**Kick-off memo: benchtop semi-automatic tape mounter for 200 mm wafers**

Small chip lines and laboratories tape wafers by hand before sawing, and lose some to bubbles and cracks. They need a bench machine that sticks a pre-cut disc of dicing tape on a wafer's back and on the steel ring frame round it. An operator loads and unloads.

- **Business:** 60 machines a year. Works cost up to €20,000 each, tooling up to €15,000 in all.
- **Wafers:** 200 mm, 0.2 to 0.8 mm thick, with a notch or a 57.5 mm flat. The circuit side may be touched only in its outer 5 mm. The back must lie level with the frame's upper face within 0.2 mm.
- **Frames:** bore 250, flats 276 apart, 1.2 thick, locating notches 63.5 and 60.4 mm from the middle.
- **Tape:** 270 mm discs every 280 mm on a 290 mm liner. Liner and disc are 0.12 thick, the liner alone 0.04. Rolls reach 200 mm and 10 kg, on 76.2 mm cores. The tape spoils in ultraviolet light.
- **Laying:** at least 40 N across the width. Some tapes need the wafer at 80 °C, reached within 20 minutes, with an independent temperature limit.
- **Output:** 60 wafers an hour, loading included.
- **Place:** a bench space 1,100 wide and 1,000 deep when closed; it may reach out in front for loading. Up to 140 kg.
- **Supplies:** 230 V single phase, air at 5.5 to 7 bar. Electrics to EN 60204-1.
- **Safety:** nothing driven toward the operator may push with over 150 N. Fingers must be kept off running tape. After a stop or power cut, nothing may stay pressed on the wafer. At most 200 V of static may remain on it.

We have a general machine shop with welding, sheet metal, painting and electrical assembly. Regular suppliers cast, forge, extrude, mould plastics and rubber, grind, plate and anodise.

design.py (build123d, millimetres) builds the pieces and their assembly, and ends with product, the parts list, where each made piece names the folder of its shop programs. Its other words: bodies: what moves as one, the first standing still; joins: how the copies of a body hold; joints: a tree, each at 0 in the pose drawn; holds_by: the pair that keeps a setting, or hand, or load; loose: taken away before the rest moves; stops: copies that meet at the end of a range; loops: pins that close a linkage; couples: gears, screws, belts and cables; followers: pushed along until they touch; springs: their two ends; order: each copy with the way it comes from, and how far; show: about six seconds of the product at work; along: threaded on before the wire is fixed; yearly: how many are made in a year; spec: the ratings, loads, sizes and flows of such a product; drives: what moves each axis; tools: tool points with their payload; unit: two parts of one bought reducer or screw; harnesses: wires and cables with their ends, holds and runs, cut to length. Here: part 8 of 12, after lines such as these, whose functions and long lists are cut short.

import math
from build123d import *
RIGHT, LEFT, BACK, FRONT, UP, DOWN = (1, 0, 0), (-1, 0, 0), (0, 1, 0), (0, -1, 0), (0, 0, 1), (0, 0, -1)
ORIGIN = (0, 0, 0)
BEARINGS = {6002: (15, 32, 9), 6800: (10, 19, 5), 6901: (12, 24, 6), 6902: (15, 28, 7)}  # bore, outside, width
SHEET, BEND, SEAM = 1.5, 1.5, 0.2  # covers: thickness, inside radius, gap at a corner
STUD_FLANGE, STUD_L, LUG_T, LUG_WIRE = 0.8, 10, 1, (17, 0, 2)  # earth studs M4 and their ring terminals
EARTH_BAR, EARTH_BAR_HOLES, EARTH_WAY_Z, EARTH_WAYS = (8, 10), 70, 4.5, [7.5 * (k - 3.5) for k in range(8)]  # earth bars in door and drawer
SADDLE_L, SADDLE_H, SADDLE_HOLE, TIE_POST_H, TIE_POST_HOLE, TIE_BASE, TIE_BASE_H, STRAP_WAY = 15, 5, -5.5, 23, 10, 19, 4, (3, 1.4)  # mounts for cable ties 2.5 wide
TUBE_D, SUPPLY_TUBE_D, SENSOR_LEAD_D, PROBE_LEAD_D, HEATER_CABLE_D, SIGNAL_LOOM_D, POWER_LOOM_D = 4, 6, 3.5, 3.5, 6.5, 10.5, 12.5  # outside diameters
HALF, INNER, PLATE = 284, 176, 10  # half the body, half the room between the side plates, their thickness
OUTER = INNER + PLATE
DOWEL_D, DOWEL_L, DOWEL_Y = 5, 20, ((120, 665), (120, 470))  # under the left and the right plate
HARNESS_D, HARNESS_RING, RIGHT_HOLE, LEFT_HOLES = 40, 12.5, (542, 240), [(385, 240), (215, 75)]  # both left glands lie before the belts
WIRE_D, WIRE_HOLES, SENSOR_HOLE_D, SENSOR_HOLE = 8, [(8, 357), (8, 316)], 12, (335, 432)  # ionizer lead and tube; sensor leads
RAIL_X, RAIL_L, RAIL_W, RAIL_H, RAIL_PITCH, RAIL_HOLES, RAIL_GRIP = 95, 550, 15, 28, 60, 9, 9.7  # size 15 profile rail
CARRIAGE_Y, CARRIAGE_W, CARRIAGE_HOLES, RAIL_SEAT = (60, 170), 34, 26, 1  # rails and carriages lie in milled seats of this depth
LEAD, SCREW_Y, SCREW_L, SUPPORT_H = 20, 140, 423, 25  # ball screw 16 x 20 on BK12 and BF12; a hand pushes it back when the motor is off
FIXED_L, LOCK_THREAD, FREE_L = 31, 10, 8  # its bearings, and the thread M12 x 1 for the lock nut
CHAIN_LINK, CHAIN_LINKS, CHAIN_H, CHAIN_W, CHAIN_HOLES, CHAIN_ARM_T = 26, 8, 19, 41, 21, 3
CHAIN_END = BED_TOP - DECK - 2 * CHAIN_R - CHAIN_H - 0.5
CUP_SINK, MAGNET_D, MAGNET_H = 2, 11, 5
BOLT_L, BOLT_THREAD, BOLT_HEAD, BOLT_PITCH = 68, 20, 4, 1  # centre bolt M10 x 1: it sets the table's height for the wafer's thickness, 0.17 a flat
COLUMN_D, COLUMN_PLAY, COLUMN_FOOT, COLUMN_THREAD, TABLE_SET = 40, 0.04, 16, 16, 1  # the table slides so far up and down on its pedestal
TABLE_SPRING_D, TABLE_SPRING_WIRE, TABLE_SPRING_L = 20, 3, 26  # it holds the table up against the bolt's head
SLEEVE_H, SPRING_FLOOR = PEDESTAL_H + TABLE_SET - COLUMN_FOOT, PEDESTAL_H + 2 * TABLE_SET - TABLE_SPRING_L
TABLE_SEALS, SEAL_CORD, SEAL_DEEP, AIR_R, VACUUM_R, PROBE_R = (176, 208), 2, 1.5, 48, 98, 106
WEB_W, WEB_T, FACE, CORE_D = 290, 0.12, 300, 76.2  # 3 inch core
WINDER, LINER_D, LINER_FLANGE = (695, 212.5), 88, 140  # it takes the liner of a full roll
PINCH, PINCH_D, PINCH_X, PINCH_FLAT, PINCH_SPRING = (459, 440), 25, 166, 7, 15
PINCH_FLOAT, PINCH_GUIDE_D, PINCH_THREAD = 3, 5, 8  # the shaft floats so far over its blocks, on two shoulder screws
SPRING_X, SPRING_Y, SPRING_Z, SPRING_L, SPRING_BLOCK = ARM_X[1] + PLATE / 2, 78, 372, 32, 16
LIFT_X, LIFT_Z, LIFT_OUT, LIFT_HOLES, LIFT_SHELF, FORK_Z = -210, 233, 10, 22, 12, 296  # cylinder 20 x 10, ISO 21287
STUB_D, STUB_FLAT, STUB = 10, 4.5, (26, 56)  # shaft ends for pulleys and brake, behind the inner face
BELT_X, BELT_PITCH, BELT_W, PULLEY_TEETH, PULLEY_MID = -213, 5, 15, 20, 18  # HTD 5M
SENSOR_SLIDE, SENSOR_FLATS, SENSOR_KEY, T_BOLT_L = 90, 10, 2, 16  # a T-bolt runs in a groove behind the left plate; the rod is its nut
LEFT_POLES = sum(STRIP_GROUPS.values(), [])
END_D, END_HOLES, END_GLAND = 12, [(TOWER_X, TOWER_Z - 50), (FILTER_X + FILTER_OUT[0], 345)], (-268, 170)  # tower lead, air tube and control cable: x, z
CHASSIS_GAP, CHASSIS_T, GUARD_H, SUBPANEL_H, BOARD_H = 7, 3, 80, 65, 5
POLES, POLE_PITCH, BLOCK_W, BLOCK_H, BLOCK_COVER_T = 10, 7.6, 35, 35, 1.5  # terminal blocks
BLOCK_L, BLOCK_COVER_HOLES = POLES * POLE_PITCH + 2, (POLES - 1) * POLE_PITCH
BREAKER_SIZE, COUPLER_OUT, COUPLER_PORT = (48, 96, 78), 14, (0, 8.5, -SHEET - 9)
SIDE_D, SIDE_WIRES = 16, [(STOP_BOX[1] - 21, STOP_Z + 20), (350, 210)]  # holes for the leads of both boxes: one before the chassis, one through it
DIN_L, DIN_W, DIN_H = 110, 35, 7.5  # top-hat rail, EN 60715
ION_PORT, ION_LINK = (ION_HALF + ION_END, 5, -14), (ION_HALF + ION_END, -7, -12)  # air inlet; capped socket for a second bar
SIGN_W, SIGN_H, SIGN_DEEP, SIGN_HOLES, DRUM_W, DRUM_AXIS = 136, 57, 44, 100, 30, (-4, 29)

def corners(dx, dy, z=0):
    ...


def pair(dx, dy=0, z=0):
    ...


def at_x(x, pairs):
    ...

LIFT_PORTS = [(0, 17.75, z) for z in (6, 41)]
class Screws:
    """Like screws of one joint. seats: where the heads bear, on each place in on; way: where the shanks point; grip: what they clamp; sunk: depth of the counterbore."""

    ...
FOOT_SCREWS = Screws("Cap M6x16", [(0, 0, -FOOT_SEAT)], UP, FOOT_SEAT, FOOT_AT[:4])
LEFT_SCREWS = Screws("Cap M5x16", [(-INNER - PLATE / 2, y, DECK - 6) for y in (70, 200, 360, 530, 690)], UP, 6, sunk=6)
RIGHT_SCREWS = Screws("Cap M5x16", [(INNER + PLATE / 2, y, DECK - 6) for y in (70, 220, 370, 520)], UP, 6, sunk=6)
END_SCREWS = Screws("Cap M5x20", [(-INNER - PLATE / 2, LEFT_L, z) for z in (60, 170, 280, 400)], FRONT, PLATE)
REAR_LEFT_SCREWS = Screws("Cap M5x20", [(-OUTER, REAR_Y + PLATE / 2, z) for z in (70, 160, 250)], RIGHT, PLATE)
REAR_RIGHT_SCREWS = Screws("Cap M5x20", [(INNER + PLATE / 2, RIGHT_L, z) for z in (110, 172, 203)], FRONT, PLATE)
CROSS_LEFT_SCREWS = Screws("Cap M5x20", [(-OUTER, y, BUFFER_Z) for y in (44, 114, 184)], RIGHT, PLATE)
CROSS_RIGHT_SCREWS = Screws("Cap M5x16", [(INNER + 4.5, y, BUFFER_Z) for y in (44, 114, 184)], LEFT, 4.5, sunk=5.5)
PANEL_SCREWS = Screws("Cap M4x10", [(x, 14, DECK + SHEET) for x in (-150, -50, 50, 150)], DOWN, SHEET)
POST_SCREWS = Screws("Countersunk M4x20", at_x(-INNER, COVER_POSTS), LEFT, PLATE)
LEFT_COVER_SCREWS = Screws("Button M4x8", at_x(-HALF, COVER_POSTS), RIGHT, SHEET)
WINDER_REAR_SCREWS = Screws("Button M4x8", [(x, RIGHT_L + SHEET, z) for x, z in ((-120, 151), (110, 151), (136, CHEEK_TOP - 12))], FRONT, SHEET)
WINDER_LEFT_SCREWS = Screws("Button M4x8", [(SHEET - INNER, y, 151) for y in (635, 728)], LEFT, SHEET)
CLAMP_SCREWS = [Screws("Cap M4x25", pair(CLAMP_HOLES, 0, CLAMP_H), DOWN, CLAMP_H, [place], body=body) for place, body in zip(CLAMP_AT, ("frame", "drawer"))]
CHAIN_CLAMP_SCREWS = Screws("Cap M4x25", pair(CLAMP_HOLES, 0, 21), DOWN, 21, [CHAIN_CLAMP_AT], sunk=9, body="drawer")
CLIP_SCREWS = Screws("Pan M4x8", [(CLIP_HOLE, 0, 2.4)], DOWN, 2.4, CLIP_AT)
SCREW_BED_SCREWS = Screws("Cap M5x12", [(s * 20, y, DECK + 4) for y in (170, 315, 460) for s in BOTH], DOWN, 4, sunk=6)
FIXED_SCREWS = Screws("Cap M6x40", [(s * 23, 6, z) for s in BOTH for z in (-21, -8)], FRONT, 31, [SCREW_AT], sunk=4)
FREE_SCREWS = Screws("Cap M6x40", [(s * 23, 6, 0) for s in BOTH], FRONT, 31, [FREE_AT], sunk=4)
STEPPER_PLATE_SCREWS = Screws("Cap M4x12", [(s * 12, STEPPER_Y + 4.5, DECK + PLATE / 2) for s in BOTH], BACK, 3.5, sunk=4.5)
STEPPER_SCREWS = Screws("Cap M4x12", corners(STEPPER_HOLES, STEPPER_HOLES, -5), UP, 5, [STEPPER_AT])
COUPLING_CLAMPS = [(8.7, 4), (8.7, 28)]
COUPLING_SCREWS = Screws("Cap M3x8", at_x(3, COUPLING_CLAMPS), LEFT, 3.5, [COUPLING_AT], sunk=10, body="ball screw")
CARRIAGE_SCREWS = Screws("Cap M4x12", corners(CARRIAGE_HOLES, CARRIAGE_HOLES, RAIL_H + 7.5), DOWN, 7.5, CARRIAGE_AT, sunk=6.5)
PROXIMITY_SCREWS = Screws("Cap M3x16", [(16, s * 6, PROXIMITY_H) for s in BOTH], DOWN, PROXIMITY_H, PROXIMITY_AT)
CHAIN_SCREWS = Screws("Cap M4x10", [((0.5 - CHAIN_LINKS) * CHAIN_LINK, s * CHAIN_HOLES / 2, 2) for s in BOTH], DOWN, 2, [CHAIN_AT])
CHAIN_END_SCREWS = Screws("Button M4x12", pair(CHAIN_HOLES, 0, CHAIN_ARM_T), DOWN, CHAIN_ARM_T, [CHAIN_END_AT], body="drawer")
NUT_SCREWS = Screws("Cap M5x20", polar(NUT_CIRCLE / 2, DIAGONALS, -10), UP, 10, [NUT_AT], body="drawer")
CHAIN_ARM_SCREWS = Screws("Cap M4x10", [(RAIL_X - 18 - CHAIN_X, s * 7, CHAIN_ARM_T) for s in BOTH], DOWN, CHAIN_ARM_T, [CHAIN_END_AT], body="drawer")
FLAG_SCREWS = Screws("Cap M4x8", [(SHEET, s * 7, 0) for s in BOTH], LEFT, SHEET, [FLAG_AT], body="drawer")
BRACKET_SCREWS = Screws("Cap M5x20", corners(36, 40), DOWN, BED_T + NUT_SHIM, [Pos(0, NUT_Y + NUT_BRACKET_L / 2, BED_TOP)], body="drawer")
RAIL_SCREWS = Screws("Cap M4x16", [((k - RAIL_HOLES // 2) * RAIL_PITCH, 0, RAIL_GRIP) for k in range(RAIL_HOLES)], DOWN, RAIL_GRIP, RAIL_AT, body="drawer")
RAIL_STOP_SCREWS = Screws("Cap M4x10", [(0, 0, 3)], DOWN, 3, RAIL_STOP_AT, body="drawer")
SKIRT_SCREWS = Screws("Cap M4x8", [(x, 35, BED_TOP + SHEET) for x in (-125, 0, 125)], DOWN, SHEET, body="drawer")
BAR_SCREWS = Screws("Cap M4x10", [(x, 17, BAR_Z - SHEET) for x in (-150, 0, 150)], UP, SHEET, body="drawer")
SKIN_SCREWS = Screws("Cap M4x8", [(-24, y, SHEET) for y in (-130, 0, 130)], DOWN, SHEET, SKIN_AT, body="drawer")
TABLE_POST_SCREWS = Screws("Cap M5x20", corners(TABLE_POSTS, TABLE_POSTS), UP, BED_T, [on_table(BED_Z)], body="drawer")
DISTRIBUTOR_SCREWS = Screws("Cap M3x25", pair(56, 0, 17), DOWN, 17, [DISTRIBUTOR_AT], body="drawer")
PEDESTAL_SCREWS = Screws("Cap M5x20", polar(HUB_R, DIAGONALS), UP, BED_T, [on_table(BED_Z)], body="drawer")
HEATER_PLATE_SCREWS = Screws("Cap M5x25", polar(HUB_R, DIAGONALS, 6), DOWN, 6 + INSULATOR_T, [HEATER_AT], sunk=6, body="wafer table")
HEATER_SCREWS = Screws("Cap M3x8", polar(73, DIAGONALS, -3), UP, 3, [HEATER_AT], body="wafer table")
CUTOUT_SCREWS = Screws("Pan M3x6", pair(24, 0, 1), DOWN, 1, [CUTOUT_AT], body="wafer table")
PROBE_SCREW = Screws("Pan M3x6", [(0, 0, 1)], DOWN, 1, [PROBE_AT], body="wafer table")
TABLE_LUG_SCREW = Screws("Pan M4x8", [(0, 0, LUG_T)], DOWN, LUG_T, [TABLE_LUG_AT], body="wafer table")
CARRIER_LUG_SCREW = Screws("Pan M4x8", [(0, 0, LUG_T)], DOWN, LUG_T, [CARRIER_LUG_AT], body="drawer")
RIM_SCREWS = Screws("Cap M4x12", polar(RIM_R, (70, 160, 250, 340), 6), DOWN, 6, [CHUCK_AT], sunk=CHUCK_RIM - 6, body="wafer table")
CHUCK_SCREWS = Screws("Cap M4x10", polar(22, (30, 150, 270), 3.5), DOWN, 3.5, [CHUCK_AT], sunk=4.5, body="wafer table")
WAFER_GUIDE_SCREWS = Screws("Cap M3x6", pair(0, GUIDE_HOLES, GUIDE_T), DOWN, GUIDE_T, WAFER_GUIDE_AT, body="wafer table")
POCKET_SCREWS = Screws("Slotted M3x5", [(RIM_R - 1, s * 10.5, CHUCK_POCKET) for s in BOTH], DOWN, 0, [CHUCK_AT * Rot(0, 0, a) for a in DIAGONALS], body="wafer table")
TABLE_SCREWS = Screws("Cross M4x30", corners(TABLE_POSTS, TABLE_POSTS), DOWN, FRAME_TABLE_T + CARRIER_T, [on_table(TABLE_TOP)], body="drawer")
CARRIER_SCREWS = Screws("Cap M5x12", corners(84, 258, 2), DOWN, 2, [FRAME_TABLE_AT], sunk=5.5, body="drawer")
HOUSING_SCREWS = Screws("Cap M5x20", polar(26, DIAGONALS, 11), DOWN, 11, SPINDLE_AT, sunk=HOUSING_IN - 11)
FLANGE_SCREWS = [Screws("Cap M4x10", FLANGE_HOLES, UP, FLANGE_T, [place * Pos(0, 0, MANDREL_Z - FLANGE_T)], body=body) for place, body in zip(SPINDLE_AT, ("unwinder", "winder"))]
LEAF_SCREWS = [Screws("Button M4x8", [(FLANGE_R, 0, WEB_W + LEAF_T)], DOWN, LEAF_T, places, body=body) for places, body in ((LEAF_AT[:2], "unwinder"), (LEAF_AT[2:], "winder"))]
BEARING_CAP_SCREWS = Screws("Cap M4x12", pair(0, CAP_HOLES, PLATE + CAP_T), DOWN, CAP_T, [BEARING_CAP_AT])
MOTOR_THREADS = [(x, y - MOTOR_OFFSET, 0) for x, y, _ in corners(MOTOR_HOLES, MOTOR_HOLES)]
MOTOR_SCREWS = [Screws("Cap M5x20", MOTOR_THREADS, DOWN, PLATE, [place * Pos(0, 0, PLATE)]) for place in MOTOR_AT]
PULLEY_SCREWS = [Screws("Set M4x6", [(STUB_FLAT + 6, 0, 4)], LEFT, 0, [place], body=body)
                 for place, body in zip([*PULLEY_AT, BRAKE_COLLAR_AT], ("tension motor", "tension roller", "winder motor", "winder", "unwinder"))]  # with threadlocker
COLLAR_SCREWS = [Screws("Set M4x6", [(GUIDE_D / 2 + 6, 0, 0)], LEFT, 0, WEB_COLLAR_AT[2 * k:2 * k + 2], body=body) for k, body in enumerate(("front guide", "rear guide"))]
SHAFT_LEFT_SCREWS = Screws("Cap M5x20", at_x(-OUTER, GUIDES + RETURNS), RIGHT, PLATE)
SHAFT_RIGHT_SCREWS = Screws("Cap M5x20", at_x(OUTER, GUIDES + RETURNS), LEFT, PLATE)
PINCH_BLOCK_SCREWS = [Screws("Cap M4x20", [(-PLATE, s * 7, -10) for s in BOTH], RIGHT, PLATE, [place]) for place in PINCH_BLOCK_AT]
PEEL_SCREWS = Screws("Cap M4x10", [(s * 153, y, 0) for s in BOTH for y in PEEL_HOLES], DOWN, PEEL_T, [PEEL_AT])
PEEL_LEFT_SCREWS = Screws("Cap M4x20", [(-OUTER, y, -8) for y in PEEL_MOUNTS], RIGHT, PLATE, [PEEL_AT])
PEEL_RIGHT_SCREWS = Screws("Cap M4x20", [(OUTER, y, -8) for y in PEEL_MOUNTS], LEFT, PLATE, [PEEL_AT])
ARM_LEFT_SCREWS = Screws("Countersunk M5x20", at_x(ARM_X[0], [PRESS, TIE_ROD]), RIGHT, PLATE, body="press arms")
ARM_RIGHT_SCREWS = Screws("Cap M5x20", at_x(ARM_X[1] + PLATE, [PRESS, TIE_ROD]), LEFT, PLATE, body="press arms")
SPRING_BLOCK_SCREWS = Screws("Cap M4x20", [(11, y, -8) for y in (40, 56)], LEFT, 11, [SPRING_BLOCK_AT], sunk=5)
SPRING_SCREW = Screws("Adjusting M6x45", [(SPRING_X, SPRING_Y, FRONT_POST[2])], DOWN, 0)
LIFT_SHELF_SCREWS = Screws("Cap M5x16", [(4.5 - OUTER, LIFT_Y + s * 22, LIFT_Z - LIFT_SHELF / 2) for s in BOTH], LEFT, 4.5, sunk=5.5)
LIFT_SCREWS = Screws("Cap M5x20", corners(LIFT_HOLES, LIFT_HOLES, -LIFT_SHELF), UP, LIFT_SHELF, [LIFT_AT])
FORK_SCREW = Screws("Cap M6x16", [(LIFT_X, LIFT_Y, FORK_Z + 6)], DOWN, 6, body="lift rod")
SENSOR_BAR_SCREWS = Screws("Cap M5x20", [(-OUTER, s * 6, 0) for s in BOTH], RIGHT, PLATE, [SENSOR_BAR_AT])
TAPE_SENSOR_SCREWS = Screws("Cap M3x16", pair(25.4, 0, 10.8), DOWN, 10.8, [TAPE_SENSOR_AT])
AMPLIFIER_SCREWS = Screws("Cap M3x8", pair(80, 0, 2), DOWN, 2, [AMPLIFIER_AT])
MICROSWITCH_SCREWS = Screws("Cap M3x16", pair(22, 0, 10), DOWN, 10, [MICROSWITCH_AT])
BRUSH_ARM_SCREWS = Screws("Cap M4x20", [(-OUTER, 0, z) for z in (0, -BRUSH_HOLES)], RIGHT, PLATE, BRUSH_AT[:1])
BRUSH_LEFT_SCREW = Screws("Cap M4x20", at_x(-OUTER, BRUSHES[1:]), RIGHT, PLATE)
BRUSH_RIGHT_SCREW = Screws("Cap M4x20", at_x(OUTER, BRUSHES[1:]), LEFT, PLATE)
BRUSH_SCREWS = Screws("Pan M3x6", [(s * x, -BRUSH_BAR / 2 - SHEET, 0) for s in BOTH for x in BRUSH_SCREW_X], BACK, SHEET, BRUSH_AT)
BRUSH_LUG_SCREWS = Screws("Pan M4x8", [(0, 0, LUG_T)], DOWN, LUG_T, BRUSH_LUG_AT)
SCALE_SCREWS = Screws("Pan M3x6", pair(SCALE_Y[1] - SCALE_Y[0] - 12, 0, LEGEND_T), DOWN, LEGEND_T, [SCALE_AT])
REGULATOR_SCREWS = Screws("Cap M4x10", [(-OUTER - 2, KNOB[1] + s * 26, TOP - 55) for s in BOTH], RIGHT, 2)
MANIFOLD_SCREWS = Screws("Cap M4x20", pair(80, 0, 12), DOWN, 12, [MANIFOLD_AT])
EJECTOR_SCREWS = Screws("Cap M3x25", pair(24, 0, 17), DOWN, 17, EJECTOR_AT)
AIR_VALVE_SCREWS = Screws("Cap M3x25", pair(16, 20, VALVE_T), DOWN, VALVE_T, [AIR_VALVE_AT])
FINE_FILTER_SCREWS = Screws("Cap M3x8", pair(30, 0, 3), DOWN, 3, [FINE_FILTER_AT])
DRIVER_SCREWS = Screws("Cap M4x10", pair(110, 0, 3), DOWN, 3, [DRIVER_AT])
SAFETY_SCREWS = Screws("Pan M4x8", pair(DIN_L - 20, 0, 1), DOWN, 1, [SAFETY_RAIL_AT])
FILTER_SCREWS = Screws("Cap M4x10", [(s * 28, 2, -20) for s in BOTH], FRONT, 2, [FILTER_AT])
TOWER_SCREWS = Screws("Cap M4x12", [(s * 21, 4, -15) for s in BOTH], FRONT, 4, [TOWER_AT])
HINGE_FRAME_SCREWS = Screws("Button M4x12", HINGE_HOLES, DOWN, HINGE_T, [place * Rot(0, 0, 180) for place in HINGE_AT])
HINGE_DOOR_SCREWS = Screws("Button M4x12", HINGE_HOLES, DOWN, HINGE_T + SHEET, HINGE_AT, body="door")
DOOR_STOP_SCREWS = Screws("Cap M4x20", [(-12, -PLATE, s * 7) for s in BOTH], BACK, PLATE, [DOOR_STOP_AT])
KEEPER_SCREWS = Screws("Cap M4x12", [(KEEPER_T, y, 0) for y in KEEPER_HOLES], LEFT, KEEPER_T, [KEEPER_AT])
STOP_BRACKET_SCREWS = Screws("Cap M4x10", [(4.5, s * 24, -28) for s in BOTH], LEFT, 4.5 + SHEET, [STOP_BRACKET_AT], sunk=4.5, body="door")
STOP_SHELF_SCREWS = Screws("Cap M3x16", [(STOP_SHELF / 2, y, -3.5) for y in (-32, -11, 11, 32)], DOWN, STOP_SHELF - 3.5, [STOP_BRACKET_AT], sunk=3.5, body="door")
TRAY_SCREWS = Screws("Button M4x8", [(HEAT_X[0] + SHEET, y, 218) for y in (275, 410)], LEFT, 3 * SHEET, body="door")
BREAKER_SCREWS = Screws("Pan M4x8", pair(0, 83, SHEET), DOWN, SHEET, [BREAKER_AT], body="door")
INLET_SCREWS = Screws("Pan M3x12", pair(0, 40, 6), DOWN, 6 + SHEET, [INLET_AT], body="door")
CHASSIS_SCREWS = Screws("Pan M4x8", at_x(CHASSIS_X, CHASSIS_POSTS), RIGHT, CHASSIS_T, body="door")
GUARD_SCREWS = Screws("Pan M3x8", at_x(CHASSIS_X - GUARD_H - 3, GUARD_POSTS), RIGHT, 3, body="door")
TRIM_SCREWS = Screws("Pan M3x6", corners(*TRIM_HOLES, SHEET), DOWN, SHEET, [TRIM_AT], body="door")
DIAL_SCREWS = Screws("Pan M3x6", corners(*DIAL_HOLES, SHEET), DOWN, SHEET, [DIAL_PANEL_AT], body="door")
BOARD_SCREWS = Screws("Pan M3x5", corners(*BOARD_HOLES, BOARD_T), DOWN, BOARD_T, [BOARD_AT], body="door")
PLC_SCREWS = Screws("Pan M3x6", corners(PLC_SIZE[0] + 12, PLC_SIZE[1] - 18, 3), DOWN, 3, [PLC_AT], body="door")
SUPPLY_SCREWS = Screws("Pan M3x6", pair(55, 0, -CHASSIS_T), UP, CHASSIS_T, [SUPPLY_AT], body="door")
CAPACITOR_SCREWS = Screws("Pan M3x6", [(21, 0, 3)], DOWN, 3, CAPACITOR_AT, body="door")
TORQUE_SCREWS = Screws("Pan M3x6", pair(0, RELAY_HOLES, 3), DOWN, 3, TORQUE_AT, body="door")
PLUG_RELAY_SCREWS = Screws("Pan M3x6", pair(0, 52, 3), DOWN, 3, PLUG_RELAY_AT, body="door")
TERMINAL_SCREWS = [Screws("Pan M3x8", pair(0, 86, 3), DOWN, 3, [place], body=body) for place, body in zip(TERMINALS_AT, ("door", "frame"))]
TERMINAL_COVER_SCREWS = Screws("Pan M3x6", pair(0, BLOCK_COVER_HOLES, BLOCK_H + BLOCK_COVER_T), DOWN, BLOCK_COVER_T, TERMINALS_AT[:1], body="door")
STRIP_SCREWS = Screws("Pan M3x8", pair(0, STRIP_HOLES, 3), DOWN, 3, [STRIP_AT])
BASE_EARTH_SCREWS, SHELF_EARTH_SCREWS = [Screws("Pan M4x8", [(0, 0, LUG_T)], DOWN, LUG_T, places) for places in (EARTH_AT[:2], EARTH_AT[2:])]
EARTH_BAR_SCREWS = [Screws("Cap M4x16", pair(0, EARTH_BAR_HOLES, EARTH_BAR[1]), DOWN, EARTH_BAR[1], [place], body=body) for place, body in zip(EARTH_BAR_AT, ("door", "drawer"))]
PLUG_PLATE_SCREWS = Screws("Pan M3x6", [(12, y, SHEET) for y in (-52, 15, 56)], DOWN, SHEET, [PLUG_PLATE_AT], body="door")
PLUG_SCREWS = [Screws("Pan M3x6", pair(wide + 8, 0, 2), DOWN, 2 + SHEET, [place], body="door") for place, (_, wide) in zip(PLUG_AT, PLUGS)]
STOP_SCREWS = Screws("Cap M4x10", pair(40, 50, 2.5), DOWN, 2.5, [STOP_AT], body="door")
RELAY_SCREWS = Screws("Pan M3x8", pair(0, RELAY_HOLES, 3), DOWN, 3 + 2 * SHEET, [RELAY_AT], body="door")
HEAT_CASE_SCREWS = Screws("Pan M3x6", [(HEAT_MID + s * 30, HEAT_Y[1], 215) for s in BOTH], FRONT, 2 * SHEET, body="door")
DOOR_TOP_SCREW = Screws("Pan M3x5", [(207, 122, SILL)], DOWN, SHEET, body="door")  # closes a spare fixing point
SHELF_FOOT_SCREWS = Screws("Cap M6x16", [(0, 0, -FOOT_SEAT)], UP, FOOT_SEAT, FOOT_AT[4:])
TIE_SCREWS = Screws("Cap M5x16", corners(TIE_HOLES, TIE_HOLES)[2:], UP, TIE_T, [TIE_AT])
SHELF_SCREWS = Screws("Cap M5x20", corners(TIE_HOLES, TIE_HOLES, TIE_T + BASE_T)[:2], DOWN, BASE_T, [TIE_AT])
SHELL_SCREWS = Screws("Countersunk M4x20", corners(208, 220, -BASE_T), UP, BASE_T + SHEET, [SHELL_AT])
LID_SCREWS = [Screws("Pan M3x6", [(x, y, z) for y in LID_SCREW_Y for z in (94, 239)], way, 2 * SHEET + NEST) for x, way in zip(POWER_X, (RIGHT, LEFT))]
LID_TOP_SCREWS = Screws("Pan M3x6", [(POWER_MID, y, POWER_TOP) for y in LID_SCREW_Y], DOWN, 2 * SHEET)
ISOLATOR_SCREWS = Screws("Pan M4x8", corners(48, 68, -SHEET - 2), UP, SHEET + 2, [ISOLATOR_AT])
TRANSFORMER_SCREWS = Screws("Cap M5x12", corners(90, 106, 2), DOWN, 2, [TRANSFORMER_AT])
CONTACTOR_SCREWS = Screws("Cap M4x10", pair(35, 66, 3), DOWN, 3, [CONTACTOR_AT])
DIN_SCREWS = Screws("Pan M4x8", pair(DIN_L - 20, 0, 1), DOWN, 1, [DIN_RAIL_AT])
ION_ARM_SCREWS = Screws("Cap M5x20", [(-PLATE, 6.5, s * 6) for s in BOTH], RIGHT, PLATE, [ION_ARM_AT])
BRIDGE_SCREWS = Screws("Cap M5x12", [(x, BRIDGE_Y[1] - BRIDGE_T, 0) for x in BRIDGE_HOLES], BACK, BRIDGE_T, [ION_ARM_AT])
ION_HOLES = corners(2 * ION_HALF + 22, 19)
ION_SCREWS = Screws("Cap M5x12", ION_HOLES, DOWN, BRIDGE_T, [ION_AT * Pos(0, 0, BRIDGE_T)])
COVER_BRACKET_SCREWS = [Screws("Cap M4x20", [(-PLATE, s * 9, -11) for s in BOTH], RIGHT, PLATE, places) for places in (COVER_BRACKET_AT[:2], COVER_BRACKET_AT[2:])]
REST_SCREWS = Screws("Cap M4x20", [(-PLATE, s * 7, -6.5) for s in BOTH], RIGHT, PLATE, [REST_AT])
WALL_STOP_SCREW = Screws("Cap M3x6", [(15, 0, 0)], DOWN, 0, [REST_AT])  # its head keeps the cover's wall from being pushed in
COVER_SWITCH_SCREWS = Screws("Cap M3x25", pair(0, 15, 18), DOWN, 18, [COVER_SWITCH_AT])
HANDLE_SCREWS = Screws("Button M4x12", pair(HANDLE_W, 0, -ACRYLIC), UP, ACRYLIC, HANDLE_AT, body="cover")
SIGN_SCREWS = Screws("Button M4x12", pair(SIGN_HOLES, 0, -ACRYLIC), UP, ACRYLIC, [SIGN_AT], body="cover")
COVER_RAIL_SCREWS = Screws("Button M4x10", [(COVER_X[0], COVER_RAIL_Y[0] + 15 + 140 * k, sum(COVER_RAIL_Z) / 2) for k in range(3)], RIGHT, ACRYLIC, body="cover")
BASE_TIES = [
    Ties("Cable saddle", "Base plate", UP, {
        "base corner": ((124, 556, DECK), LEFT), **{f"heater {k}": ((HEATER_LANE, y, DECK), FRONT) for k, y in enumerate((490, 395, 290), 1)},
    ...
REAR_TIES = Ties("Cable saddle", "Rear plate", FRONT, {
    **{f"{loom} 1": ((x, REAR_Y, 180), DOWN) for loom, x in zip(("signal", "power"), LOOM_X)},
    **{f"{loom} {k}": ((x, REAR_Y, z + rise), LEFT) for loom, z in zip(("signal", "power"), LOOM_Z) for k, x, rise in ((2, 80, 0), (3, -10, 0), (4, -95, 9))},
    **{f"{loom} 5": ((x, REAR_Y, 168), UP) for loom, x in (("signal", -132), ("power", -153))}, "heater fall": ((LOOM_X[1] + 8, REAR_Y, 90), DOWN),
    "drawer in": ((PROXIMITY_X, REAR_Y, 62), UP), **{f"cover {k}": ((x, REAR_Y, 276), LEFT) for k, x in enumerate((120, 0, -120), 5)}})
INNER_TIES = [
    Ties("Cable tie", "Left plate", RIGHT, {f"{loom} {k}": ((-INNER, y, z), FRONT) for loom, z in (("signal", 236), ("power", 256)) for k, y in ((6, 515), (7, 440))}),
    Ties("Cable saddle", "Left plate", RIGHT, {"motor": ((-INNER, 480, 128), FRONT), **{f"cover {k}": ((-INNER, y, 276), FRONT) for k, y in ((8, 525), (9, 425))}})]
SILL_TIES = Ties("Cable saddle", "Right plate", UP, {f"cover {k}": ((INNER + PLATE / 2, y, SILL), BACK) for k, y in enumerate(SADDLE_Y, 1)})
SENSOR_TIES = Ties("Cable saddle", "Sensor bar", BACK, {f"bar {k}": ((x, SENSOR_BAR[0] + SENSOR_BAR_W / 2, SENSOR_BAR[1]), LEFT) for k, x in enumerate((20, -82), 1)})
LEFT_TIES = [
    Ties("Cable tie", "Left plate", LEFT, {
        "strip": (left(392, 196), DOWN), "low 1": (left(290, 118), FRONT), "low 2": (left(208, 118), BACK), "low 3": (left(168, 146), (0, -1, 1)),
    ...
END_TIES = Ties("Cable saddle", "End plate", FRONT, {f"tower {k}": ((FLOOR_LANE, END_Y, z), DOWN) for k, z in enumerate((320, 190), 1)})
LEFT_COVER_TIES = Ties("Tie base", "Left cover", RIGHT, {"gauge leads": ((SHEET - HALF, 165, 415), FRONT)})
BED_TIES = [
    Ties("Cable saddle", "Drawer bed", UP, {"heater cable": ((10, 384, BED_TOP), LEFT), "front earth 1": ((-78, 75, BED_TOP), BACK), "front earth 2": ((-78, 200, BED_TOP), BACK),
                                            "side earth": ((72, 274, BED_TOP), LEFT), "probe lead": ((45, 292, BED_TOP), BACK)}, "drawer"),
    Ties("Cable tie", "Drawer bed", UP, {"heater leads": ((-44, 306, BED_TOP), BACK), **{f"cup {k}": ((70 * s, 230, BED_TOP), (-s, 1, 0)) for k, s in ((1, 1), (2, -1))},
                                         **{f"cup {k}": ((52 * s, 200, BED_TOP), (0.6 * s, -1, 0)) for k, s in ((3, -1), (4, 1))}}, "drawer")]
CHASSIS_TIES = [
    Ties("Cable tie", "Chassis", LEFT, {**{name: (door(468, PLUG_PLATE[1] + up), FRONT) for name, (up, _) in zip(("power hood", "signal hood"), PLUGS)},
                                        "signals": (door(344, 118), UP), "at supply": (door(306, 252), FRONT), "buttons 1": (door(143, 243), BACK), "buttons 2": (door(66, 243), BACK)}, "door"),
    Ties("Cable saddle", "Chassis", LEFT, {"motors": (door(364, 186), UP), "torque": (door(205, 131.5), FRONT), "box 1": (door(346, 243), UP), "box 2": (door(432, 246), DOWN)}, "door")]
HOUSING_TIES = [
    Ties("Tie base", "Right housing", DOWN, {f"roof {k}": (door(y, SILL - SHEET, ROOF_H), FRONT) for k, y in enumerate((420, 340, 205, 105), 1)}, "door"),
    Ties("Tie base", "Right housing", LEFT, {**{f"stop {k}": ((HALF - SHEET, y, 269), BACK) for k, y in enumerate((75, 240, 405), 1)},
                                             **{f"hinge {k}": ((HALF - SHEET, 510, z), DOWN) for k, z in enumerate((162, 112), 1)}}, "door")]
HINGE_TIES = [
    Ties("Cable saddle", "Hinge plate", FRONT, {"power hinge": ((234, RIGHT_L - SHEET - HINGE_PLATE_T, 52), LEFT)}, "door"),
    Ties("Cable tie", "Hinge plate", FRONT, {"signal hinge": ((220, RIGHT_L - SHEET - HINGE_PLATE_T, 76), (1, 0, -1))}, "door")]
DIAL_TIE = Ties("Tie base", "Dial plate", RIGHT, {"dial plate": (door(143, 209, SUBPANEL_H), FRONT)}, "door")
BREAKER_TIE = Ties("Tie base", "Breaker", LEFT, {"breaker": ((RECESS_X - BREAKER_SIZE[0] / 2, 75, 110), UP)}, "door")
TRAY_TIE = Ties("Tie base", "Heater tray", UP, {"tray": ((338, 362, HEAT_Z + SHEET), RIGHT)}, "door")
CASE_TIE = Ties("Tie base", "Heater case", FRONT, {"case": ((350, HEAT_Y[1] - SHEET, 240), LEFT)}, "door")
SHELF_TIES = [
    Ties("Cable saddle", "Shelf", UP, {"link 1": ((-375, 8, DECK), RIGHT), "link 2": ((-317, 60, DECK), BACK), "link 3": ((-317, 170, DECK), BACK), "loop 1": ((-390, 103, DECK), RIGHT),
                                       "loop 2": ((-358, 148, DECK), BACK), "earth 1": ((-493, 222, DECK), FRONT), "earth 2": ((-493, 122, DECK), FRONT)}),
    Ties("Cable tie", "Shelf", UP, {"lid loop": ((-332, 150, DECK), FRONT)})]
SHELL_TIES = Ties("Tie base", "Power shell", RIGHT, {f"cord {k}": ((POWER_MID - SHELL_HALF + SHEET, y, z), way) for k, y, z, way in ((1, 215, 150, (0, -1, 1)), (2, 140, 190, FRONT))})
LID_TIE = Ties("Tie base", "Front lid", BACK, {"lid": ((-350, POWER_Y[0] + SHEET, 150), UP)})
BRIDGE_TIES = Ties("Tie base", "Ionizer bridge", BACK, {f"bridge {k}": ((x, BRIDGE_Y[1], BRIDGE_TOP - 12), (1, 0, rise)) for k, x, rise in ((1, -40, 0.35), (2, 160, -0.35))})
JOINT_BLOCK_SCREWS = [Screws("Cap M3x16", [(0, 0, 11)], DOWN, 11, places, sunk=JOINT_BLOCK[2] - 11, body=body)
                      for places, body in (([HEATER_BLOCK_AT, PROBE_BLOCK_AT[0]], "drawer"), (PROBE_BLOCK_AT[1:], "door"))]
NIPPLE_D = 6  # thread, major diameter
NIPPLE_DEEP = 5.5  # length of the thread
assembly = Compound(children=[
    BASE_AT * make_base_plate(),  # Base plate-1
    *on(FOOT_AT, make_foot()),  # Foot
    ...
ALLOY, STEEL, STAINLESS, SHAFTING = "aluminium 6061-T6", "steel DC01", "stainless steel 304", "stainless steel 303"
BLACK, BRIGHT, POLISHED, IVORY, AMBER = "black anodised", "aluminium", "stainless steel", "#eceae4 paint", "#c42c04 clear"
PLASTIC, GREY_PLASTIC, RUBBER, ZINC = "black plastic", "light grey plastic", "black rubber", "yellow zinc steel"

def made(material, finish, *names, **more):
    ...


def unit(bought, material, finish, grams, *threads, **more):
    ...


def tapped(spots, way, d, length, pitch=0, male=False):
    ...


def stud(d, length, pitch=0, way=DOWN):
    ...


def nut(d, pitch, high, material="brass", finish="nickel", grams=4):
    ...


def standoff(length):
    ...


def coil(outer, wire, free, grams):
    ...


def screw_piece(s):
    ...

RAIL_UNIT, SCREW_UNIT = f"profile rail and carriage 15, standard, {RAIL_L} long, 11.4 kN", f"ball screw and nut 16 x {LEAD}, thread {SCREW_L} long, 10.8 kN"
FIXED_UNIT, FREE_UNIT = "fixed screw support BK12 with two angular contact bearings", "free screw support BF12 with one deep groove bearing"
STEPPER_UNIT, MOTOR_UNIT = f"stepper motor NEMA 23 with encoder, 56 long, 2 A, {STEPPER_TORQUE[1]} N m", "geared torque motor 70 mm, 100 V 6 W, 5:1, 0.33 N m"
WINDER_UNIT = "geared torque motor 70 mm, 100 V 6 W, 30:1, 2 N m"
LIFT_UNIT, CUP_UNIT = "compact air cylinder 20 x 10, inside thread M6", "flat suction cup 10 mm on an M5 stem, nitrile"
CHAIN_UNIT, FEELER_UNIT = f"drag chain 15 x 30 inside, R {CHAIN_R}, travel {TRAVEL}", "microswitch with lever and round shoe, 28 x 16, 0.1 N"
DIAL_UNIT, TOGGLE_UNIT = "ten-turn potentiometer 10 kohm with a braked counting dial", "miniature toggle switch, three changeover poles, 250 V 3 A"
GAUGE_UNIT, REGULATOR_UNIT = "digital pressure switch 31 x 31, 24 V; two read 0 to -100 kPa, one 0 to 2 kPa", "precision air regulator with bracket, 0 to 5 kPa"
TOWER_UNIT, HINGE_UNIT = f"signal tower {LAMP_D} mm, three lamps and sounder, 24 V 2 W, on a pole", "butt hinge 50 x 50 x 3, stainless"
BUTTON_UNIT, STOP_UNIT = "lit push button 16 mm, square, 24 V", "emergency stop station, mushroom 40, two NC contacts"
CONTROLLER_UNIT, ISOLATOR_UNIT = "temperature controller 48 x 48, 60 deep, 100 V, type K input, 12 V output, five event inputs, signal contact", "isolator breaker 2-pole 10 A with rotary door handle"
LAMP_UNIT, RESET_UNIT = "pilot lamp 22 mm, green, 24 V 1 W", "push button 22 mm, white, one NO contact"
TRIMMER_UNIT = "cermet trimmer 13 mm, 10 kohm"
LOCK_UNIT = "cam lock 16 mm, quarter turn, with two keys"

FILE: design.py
ION_UNIT, SIGN_UNIT = "ionizer bar 396 long, seven air nozzles, 24 V 6 W", f"status sign {SIGN_W} x {SIGN_H}, four-sided drum with detent"

PIECES = {
    **made(ALLOY, BLACK, "Base plate", "Left plate", "Right plate", "Rear plate", "End plate", "Carriage plate", "Screw bed", "Stepper plate", "Nut bracket",
           "Drawer bed", "Table carrier", "Heater plate", "Wafer table", "Centre collar", "Spindle housing", "Guide roller", "Web collar", "Pinch block",
           "Peel support", "Press arm", "Lift shelf", "Door stop", "Sensor block", "Sensor bar", "Stop bracket", "Stop shelf", "Shelf", "Ionizer arm", "Cover bracket", "Cover rest",
           "Lock keeper"),
    **made(ALLOY, BLACK, "Spring block", threads=tapped([(SPRING_X - OUTER, 0, 0)], DOWN, 6, SPRING_BLOCK)),
    **made(ALLOY, BRIGHT, "Table post", "Mandrel", "Mandrel hub", "Short spacer", "Long spacer", "Pivot spacer", "Press core", "Pinch roller", "Cover post", "Brush bar"),
    **made(ALLOY, BRIGHT, "Return roller", folder="guide_roller"),
    **made(SHAFTING, POLISHED, "Pedestal", threads=tapped([(0, 0, SPRING_FLOOR)], DOWN, 10, COLUMN_THREAD, BOLT_PITCH)),
    **made(ALLOY, BLACK, "Table sleeve", "Right press arm", "Bearing cap"),
    **made(ALLOY, IVORY, "Drawer bar"),
    **made("aluminium 5052-H32", BLACK, "Gauge plate", "Button plate", "Roll flange", "Liner flange", "Cover rail"),
    **made(STEEL, IVORY, "Front panel", "Drawer front", "Drawer side", "Left cover", "Right housing", "Recess box", "Heater tray", "Heater case", "Heater cheek",
           "Power shell", "Power side", "Front lid", "Rear lid", "Winder guard"),
    **made("mild steel S235", "black paint", "Ionizer bridge"),
    **made(STEEL, ZINC, "Chassis", "Trimmer plate", "Dial plate", "Plug plate", "Chain arm", "Sensor flag"),
    **made("mild steel S235", "zinc steel", "Tie plate"),
    **made("mild steel S235", IVORY, "Hinge plate"),
    **made(STAINLESS, POLISHED, "Frame table", "Wafer guide", "Peel plate", "Heater hanger", "Scale", "Brush arm", "Nut shim"),
    **made(STAINLESS, "chrome", "Handle"),
    **made("stainless spring steel 301", POLISHED, "Grip leaf", flexible=True),
    **made("mild steel S235", "blackened steel", "Rail stop"),
    **made(SHAFTING, POLISHED, "Spindle", "Brake disc", "Brake collar", "Roller shaft", "Tension core", "Pinch shaft", "Tie rod", "Pivot shaft", "Lift lever", "Lift fork",
           "Spring nut", "Sensor rod", "Press shaft"),
    **made(SHAFTING, POLISHED, "Centre bolt", threads=tapped([(0, 0, -BOLT_L)], UP, 10, BOLT_THREAD, BOLT_PITCH, male=True)),
    **made("PEEK", "beige plastic", "Insulator"),
    **made("silicone", RUBBER, "Seat ring"),
    **made("silicone", "light grey rubber", "Press rubber", "Tension rubber"),
    **made("felt", "white felt", "Brake felt"),
    **made("acrylic", AMBER, "Hood", "Left wall", "Right wall", "Cover lug"),
    **made("acrylic", "clear", "Guard", "Winder shield"),
    **made("FR4", "green plastic", "Trimmer board"),

    **{s.piece: screw_piece(s) for s in Screws.every},
    **{f"{side} ring {number}": {"bought": f"BEARING {number}"} for number in BEARINGS for side in ("Inner", "Outer")},
    **{name: {"bought": f"ISO2338 {size}"} for name, size in (("Frame pin", "3x8"), ("Cross pin", "4x24"), ("Spring pin", "6x16"), ("Fork pin", "6x20"), ("Table pin", "6x20"))},
    "Cover pin": unit("locating pin 8 m6 x 30 with a tapered nose", STAINLESS, POLISHED, 10),
    "Frame dowel": unit(f"dowel pin with pulling thread DIN 7979 {DOWEL_D} m6 x {DOWEL_L}", "steel", "bright steel", 2.7),
    "E-clip": {"bought": "DIN6799 12"},
    "Clinch nut": {"bought": "CLINCH M4"},
    "Small clinch nut": {"bought": "CLINCH M3"},
    "Earth nut": {"bought": "ISO4032 M4"},
    "Spring lock nut": {"bought": "ISO4035 M6", "finish": POLISHED},
    "Earth stud": unit(f"weld stud M4 x {STUD_L}, ISO 13918 PT", "mild steel S235", "bright steel", 1.1, tapped([(0, 0, STUD_FLANGE)], UP, 4, STUD_L, male=True)),
    "Harness gland": unit(f"multiple cable gland, nine ways, for a {HARNESS_D} mm hole", "rubber", "grey rubber", 15),
    "Loom gland": unit(f"split cable gland, ways {SIGNAL_LOOM_D} and {POWER_LOOM_D}, for a {HARNESS_D} mm hole", "rubber", "grey rubber", 17),
    **{name: unit(f"rubber grommet for a {d} mm hole, {wall} mm panel", "rubber", RUBBER, grams)
       for name, d, wall, grams in (("Wire grommet", WIRE_D, PLATE, 0.6), ("End grommet", END_D, PLATE, 1.2), ("Sensor grommet", SENSOR_HOLE_D, PLATE, 1.2),
                                    ("Chassis grommet", SIDE_D, CHASSIS_T, 1), ("Stop grommet", SIDE_D, SHEET, 0.8), ("Box grommet", SIDE_D, 3 * SHEET, 1.1))},
    "Cable clamp": unit("split strain relief clamp for a drag chain, six ways", "PA6", PLASTIC, 8),
    "Chain clamp": unit("split strain relief clamp for a drag chain, six ways, with a high foot", "PA6", PLASTIC, 14),
    "Tie base": unit(f"self-adhesive cable tie base {TIE_BASE} x {TIE_BASE}, acrylic adhesive", "PA6", PLASTIC, 0.7),
    "Heater terminal": unit("porcelain terminal block, 2 poles, 2.5 mm2, 250 V, sunk screws", "porcelain", "white plastic", 14),
    "Thermocouple terminal": unit("thermocouple terminal block, 2 poles of type K alloys", "porcelain", "green plastic", 14),
    "Cable clip": unit("nylon P-clip 3.5 mm, 10 wide, M4, black", "PA6", PLASTIC, 0.5),
    "Cable saddle": unit(f"screw-on cable tie mount 9 x {SADDLE_L}, M3, with a tie 2.5", "PA6", PLASTIC, 0.7),
    "Cable tie": unit("cable tie 2.5 on a stand-off mount", "PA6", PLASTIC, 1.8),
    "Inner table seal": {"bought": f"ORING {TABLE_SEALS[0]}x{SEAL_CORD}", "material": "rubber FKM"},
    "Outer table seal": {"bought": f"ORING {TABLE_SEALS[1]}x{SEAL_CORD}", "material": "rubber FKM"},
    "Foot": unit("rubber foot 38 x 20", "rubber", RUBBER, 22),
    "Buffer": unit("rubber buffer 12 x 10, stud M4", "rubber", RUBBER, 3, stud(4, 8)),

    "Rail": unit(RAIL_UNIT, "bearing steel", "ground steel", 800),
    "Carriage": unit(RAIL_UNIT, "bearing steel", "grey steel", 180, tapped(corners(CARRIAGE_HOLES, CARRIAGE_HOLES, RAIL_H), DOWN, 4, 5)),
    "Ball screw": unit(SCREW_UNIT, "bearing steel", "bright steel", 650, stud(16, SCREW_L, LEAD, UP), tapped([(0, 0, -FIXED_L)], DOWN, 12, LOCK_THREAD, 1, True)),
    "Ball nut": unit(SCREW_UNIT, "bearing steel", "grey steel", 241, tapped([(0, 0, -10)], UP, 16, 57, LEAD), tapped([(0, 20, -5)], FRONT, 6, 7.5)),
    "Lock nut": unit("precision lock nut M12 x 1, 22 x 8, radial screws", "alloy steel 42CrMo4", "blackened steel", 16, tapped([ORIGIN], UP, 12, 8, 1)),
    "Circlip": unit("shaft circlip DIN 471 10 x 1, groove 9.6 x 1.1", "spring steel", "blackened steel", 0.4),
    "Grease nipple": unit("grease nipple M6, DIN 71412 B, 45 degrees", "zinc steel", "zinc steel", 6.1, stud(NIPPLE_D, NIPPLE_DEEP)),
    "Fixed support": unit(FIXED_UNIT, "steel C45", "blackened steel", 361),
    "Fixed support bearing": unit(FIXED_UNIT, "bearing steel", "ground steel", 39),
    "Free support": unit(FREE_UNIT, "steel C45", "blackened steel", 258),
    "Free support bearing": unit(FREE_UNIT, "bearing steel", "ground steel", 20),
    "Stepper": unit(STEPPER_UNIT, "steel", "black paint", 690),
    "Stepper shaft": unit(STEPPER_UNIT, "steel", "bright steel", 10),
    "Coupling": unit("bellows coupling 2 N m, 25 x 32, bores 8 and 10", "aluminium", BRIGHT, 28, tapped(at_x(-0.5, COUPLING_CLAMPS), LEFT, 3, 5.5)),
    "Proximity sensor": unit("flat inductive proximity sensor 30 x 18 x 10, senses upward, 24 V, range 5", "PBT", "yellow plastic", 20),
    "Drag chain": unit(CHAIN_UNIT, "pa6 glass filled", PLASTIC, 110),
    "Chain end": unit(CHAIN_UNIT, "pa6 glass filled", PLASTIC, 14, tapped(pair(CHAIN_HOLES), DOWN, 4, CHAIN_END)),

    "Cup fitting": unit(CUP_UNIT, "brass", "nickel", 2.5, stud(5, 4.5)),
    "Suction cup": unit(CUP_UNIT, "rubber NBR", "green rubber", 0.2),
    "Pot magnet": unit(f"ferrite pot magnet {MAGNET_D} x {MAGNET_H}, 4 N", "steel", "copper", 2.5),  # they only steady the frame until the cups hold it
    "Catch magnet": unit(f"neodymium pot magnet {MAGNET_D} x {MAGNET_H}, 20 N", "steel", "copper", 3.5),
    "Elbow": unit("push-in elbow M5, 4 mm tube, 10 bar", "PBT", GREY_PLASTIC, 5, stud(5, 4)),
    "Metal elbow": unit("all-metal push-in elbow M5, 4 mm tube, FKM seals, 150 C", "brass", "nickel", 14, stud(5, 4)),
    "Throttle elbow": unit("one-way flow control elbow M5, 4 mm tube, throttles the supply, 10 bar", "PBT", GREY_PLASTIC, 7, stud(5, 4)),
    "Lift check valve": unit("pilot-operated check valve with exhaust throttle, elbow M5, 4 mm tubes, 10 bar", "PBT", GREY_PLASTIC, 14, stud(5, 4)),
    "Fine filter": unit("in-line clean air filter 0.01 micron with bracket, 60 L/min, 4 mm tube, 10 bar", "PC", GREY_PLASTIC, 30),
    "Vacuum distributor": unit("push-in distributor, one to four, 4 mm tube", "PBT", GREY_PLASTIC, 20),
    "Ring heater": unit("mica ring heater 176 x 116, 100 V 250 W", STAINLESS, POLISHED, 190),
    "Thermal cut-out": unit("bimetal disc thermostat, 120 C, 250 V 10 A", "bakelite", PLASTIC, 6),
    "Thermocouple": unit("thermocouple type K with ring lug M3", STAINLESS, POLISHED, 2),

    "Torque motor": unit(MOTOR_UNIT, "aluminium", "grey paint", 1500, tapped(MOTOR_THREADS, DOWN, 5, 12)),
    "Torque motor shaft": unit(MOTOR_UNIT, "steel", "bright steel", 35),
    "Winder motor": unit(WINDER_UNIT, "aluminium", "grey paint", 1550, tapped(MOTOR_THREADS, DOWN, 5, 12)),
    "Winder motor shaft": unit(WINDER_UNIT, "steel", "bright steel", 35),
    "Pulley": unit(f"timing pulley HTD 5M, {PULLEY_TEETH} teeth, {BELT_W} mm belt, bore {STUB_D}, set screw M4", "aluminium", BRIGHT, 41, tapped([(STUB_D / 2, 0, 4)], RIGHT, 4, 6.3)),
    "Tension belt": unit(f"timing belt round-tooth 5 mm, {BELT_W} wide, endless, 780 long, 156 teeth", "rubber", RUBBER, 40, flexible=True),
    "Winder belt": unit(f"timing belt round-tooth 5 mm, {BELT_W} wide, endless, 525 long, 105 teeth", "rubber", RUBBER, 26, flexible=True),
    "Brake spring": coil(13.5, 1, 33, 1.6),
    "Table spring": coil(TABLE_SPRING_D, TABLE_SPRING_WIRE, 32, 16),  # 48 N/mm: 290 N against 90 N of table and roller; its friction keeps the bolt set
    "Pinch spring": coil(7.5, 0.7, 20, 0.5),  # 1.3 N/mm: about 30 N in the slanted nip, and 28 N lift the roller 4
    "Pinch guide": unit(f"shoulder screw {PINCH_GUIDE_D} x {PINCH_FLOAT + PINCH_FLAT + PINCH_SPRING}, thread M4", STAINLESS, POLISHED, 6.4, stud(4, PINCH_THREAD)),
    "Press spring": coil(12, 1.6, 50, 7),  # 5.2 N/mm: with the arms' weight, 50 N at the lowered roller
    "Lift cylinder": unit(LIFT_UNIT, "aluminium", BRIGHT, 120, tapped(corners(LIFT_HOLES, LIFT_HOLES), UP, 5, 10), tapped(LIFT_PORTS, FRONT, 5, 4.5)),
    "Silencer": unit("sintered air silencer M5", "brass", "brass", 3, stud(5, 4)),
    "Lift rod": unit(LIFT_UNIT, STAINLESS, POLISHED, 25, tapped([(0, 0, 53)], DOWN, 6, 12)),
    "Thumb screw": unit("knurled thumb screw M4 x 10", SHAFTING, POLISHED, 8, stud(4, 10, way=UP)),
    "T-bolt": unit(f"T-bolt M5 x {T_BOLT_L}, head {SENSOR_FLATS} wide", STAINLESS, POLISHED, 7, stud(5, T_BOLT_L)),
    "Tape sensor": unit("photoelectric edge sensor, reflective, 24 V", "PBT", PLASTIC, 12),
    "Sensor amplifier": unit("photoelectric sensor amplifier, 24 V", "PC", PLASTIC, 25),
    "Tape end switch": unit(FEELER_UNIT, "PBT", PLASTIC, 7),
    "Tape feeler": unit(FEELER_UNIT, STAINLESS, POLISHED, 0.5),
    "Static brush": unit("antistatic brush 300 long, stainless fibre", "aluminium", BRIGHT, 11),
    "Tape roll": unit("roll of pre-cut dicing tape on a 3 inch core", "PVC", GREY_PLASTIC, 1900, prop=True),
    "Take-up core": unit(f"empty 3 inch tape core, {LINER_D} x {WEB_W}", "ABS", GREY_PLASTIC, 460, prop=True),
    "Tape web": unit("pre-cut dicing tape on its liner", "PET", "clear", 70, prop=True, flexible=True),

    "Pressure switch": unit(GAUGE_UNIT, "PBT", GREY_PLASTIC, 30),
    "Pressure display": unit(GAUGE_UNIT, "PC", PLASTIC, 0.2),
    "Pressure switch clip": unit("panel mounting clip 27 x 27", "acetal (POM)", PLASTIC, 3),
    "Regulator": unit(REGULATOR_UNIT, "aluminium", BRIGHT, 190),
    "Regulator knob": unit(REGULATOR_UNIT, "acetal (POM)", GREY_PLASTIC, 12),
    "Valve manifold": unit("manifold with three solenoid valves 3/2 and one 5/2, spring return, 24 V 1 W each", "aluminium", GREY_PLASTIC, 380),
    "Clean air valve": unit("direct-acting solenoid valve 3/2, from 0 bar, 4 mm tube, 24 V 2 W", "aluminium", GREY_PLASTIC, 60),
    "Ejector": unit("vacuum ejector with silencer, -60 kPa, 40 L/min", "PBT", GREY_PLASTIC, 28),
    "Stepper driver": unit("closed-loop stepper driver 24 V 2 A, stops on following error", "aluminium", "black paint", 280),
    "Filter regulator": unit("air filter regulator G1/4 with gauge and bracket, 5 micron, push-in inlet 8 mm, outlet elbow 6 mm", "aluminium", GREY_PLASTIC, 300),
    "Tower pole": unit(TOWER_UNIT, "aluminium", BRIGHT, 190),
    "Tower lamps": unit(TOWER_UNIT, "PC", "white plastic", 45),

    "Fixed leaf": unit(HINGE_UNIT, STAINLESS, POLISHED, 42),
    "Door leaf": unit(HINGE_UNIT, STAINLESS, POLISHED, 36),
    "Door lock": unit(LOCK_UNIT, "brass", "nickel", 18, stud(16, 12, 1)),
    "Lock cam": unit(LOCK_UNIT, "steel", "zinc steel", 16),
    "Breaker": unit("earth leakage breaker 2-pole 5 A, panel mounted", "bakelite", "#3c3c40 plastic", 340, tapped(pair(0, 83), DOWN, 4, 8)),
    "Rocker switch": unit("rocker switch 21 x 15, 2-pole, snap-in, 250 V 6 A", "PA6", PLASTIC, 4),
    "Push button": unit(BUTTON_UNIT, "PA6", PLASTIC, 8, stud(16, 12, 1)),
    **{f"{name} lens": unit(BUTTON_UNIT, "PC", f"{colour} plastic", 1) for name, colour in (("Red", "#c8202c"), ("Green", "#12805a"), ("Amber", "#e89a18"))},
    "Button nut": nut(16, 1, 3, grams=2.5),
    "Mains inlet": unit("filtered mains inlet IEC C14, 250 V 6 A, sleeved terminals", "steel", "nickel", 45),
    "Cord connector": unit("cord connector IEC C13 with screw ears, 10 A", "PVC", PLASTIC, 25),
    "Mains plug": unit("earthed mains plug, 250 V 16 A", "PVC", PLASTIC, 50),
    "Air coupler": unit("push-in bulkhead fitting M12, 6 mm tube, side port M5", "brass", "nickel", 52, stud(12, COUPLER_OUT, 1, UP), tapped([COUPLER_PORT], FRONT, 5, 5)),
    "Coupler elbow": unit("push-in elbow M5, 6 mm tube, 10 bar", "PBT", PLASTIC, 6, stud(5, 4)),
    "Coupler nut": nut(12, 1, 4),
    "Weld standoff": unit(f"weld standoff M4 x {CHASSIS_GAP}", "mild steel S235", IVORY, 2.4, tapped([ORIGIN], UP, 4, CHASSIS_GAP)),
    "Guard standoff": standoff(GUARD_H),
    "Panel standoff": standoff(SUBPANEL_H),
    "Board standoff": standoff(BOARD_H),
    "Trimmer": unit(TRIMMER_UNIT, "aluminium", "nickel", 1.4),
    "Trimmer rotor": unit(TRIMMER_UNIT, "PBT", "light blue plastic", 0.1),
    "Potentiometer": unit(DIAL_UNIT, "PBT", "blue plastic", 20, stud(10, 8, 0.75, UP)),
    "Tension dial": unit(DIAL_UNIT, "aluminium", BLACK, 10),
    "Dial nut": nut(10, 0.75, 2, grams=1),
    "Toggle switch": unit(TOGGLE_UNIT, "brass", "nickel", 4.5, stud(6, 5, 0.75, UP)),
    "Toggle lever": unit(TOGGLE_UNIT, "brass", "nickel", 0.7),
    "Toggle nut": nut(6, 0.75, 2, grams=0.5),
    "Controller": unit("programmable controller 24 V 0.8 A, 24 inputs, 24 outputs", "ABS", PLASTIC, 520),
    "Power supply": unit("enclosed power supply 24 V 75 W, with terminal cover", "aluminium", BRIGHT, 250, tapped(pair(55), UP, 3, 4)),
    "Motor capacitor": unit("motor run capacitor 3.5 uF 250 V", "PP", PLASTIC, 25),
    "Relay": unit("plug-in relay 24 V, four changeover contacts, on its socket", "PC", PLASTIC, 60),
    "Terminal block": unit("barrier terminal block, 10 poles, 15 A", "PBT", PLASTIC, 110, tapped(pair(0, BLOCK_COVER_HOLES, BLOCK_H), DOWN, 3, 6)),
    "Terminal cover": unit("screw-on finger cover with marker strip for a 10-pole barrier block", "PC", "clear", 8),
    "Earth bar": unit(f"earth bar {EARTH_BAR[0]} x {EARTH_BAR[1]}, {len(EARTH_WAYS)} screw ways, two fixing holes", "brass", "brass", 38),
    "Terminal strip": unit(f"spring terminal strip, {len(LEFT_POLES)} poles with bridges and two supply bars, 8 A", "PA6", GREY_PLASTIC, 60),
    "Earth lug": unit("serrated earth ring terminal M4", "copper", "nickel", 1.5),
    "Motor connector": unit("rectangular cable connector with hood, 14 poles, 250 V 5 A", "ABS", "#8c8884 plastic", 24),
    "Motor socket": unit("rectangular panel connector, 14 poles, sleeved tails", "PBT", "white plastic", 11),
    "Signal socket": unit("rectangular panel connector, 36 poles, sleeved tails", "PBT", "white plastic", 24),
    "Signal connector": unit("rectangular cable connector with hood and lock screws, 36 poles", "ABS", "#8c8884 plastic", 46),
    "Stop base": unit(STOP_UNIT, "PC", PLASTIC, 45),
    "Stop lid": unit(STOP_UNIT, "PC", "#f2c400 plastic", 35),
    "Stop lid screw": unit(STOP_UNIT, "steel", "zinc steel", 0.5),
    "Stop collar": unit(STOP_UNIT, "PA6", PLASTIC, 35),
    "Stop head": unit(STOP_UNIT, "PA6", "#c0282c plastic", 18),
    "Temperature controller": unit(CONTROLLER_UNIT, "ABS", PLASTIC, 110),
    "Temperature display": unit(CONTROLLER_UNIT, "PC", "#282c48 plastic", 0.5),
    "Temperature controller clip": unit("panel mounting clip 45 x 45", "acetal (POM)", PLASTIC, 5),
    "Thumbwheel switch": unit("thumbwheel switch, one decade, snap-in", "PA6", PLASTIC, 6),
    "Torque controller": unit("phase-angle power controller 100 V 2 A, input 0 to 5 V, in a relay case", "PBT", PLASTIC, 100),
    "Solid state relay": unit("solid state relay 10 A, input 3 to 32 V", "PBT", PLASTIC, 100),

    "Isolator": unit(ISOLATOR_UNIT, "PA6", "grey plastic", 350),
    "Isolator plate": unit(ISOLATOR_UNIT, "PA6", PLASTIC, 90, tapped(corners(48, 68), UP, 4, 5)),
    "Isolator handle": unit(ISOLATOR_UNIT, "PA6", PLASTIC, 55),
    "Power lamp": unit(LAMP_UNIT, "PA6", PLASTIC, 22, stud(22, 14, 1)),
    "Power lamp lens": unit(LAMP_UNIT, "PC", "#48b030 plastic", 4),
    "Reset button": unit(RESET_UNIT, "PA6", PLASTIC, 25, stud(22, 14, 1)),
    "Reset cap": unit(RESET_UNIT, "PC", "white plastic", 2),
    "Pilot nut": nut(22, 1, 5, "PA6", PLASTIC, 1.5),
    "Gland": unit("cable gland M16, for 5 to 9 mm", "PA6", PLASTIC, 7, stud(16, 8, 1.5)),
    "Gland nut": nut(16, 1.5, 5, "PA6", PLASTIC, 1.2),
    "Transformer": unit("isolating transformer 230/100 V, 500 VA", "steel", "grey paint", 6500),
    "Contactor": unit("contactor 3-pole 9 A, coil 24 V, one holding contact", "PA6", GREY_PLASTIC, 300),
    "DIN rail": unit(f"top-hat rail {DIN_W} x {DIN_H}, {DIN_L} long", "steel", "zinc steel", 40),
    "End stop": unit("screw-on end clamp for a 35 mm rail", "PA6 V0", "grey plastic", 9),
    "Earth terminal": unit("earth rail terminal 2.5 mm2", "PA6 V0", "green plastic", 12),
    "Fuse terminal": unit("rail terminal with fuse 5 x 20, 1 A", "PA6 V0", PLASTIC, 16),
    "Control supply": unit("rail power supply 24 V 15 W", "PC V0", "grey plastic", 78),
    "Secondary breaker": unit("circuit breaker 2-pole C6 230 V", "PA6-GF30 V0", GREY_PLASTIC, 200),
    "Safety relay": unit("safety relay 24 V for a two-channel guard switch, three NO contacts 250 V 6 A and a signal output", "PA6 V0", "yellow plastic", 160),
    "Ionizer bar": unit(ION_UNIT, "ABS", "#4a4844 plastic", 330, tapped(ION_HOLES, DOWN, 5, 11), tapped([ION_PORT], LEFT, 5, 5), tapped([ION_LINK], LEFT, 8, 4.2, 1)),
    "Ionizer cap": unit(ION_UNIT, "PBT", "white plastic", 2, stud(8, 4, 1)),
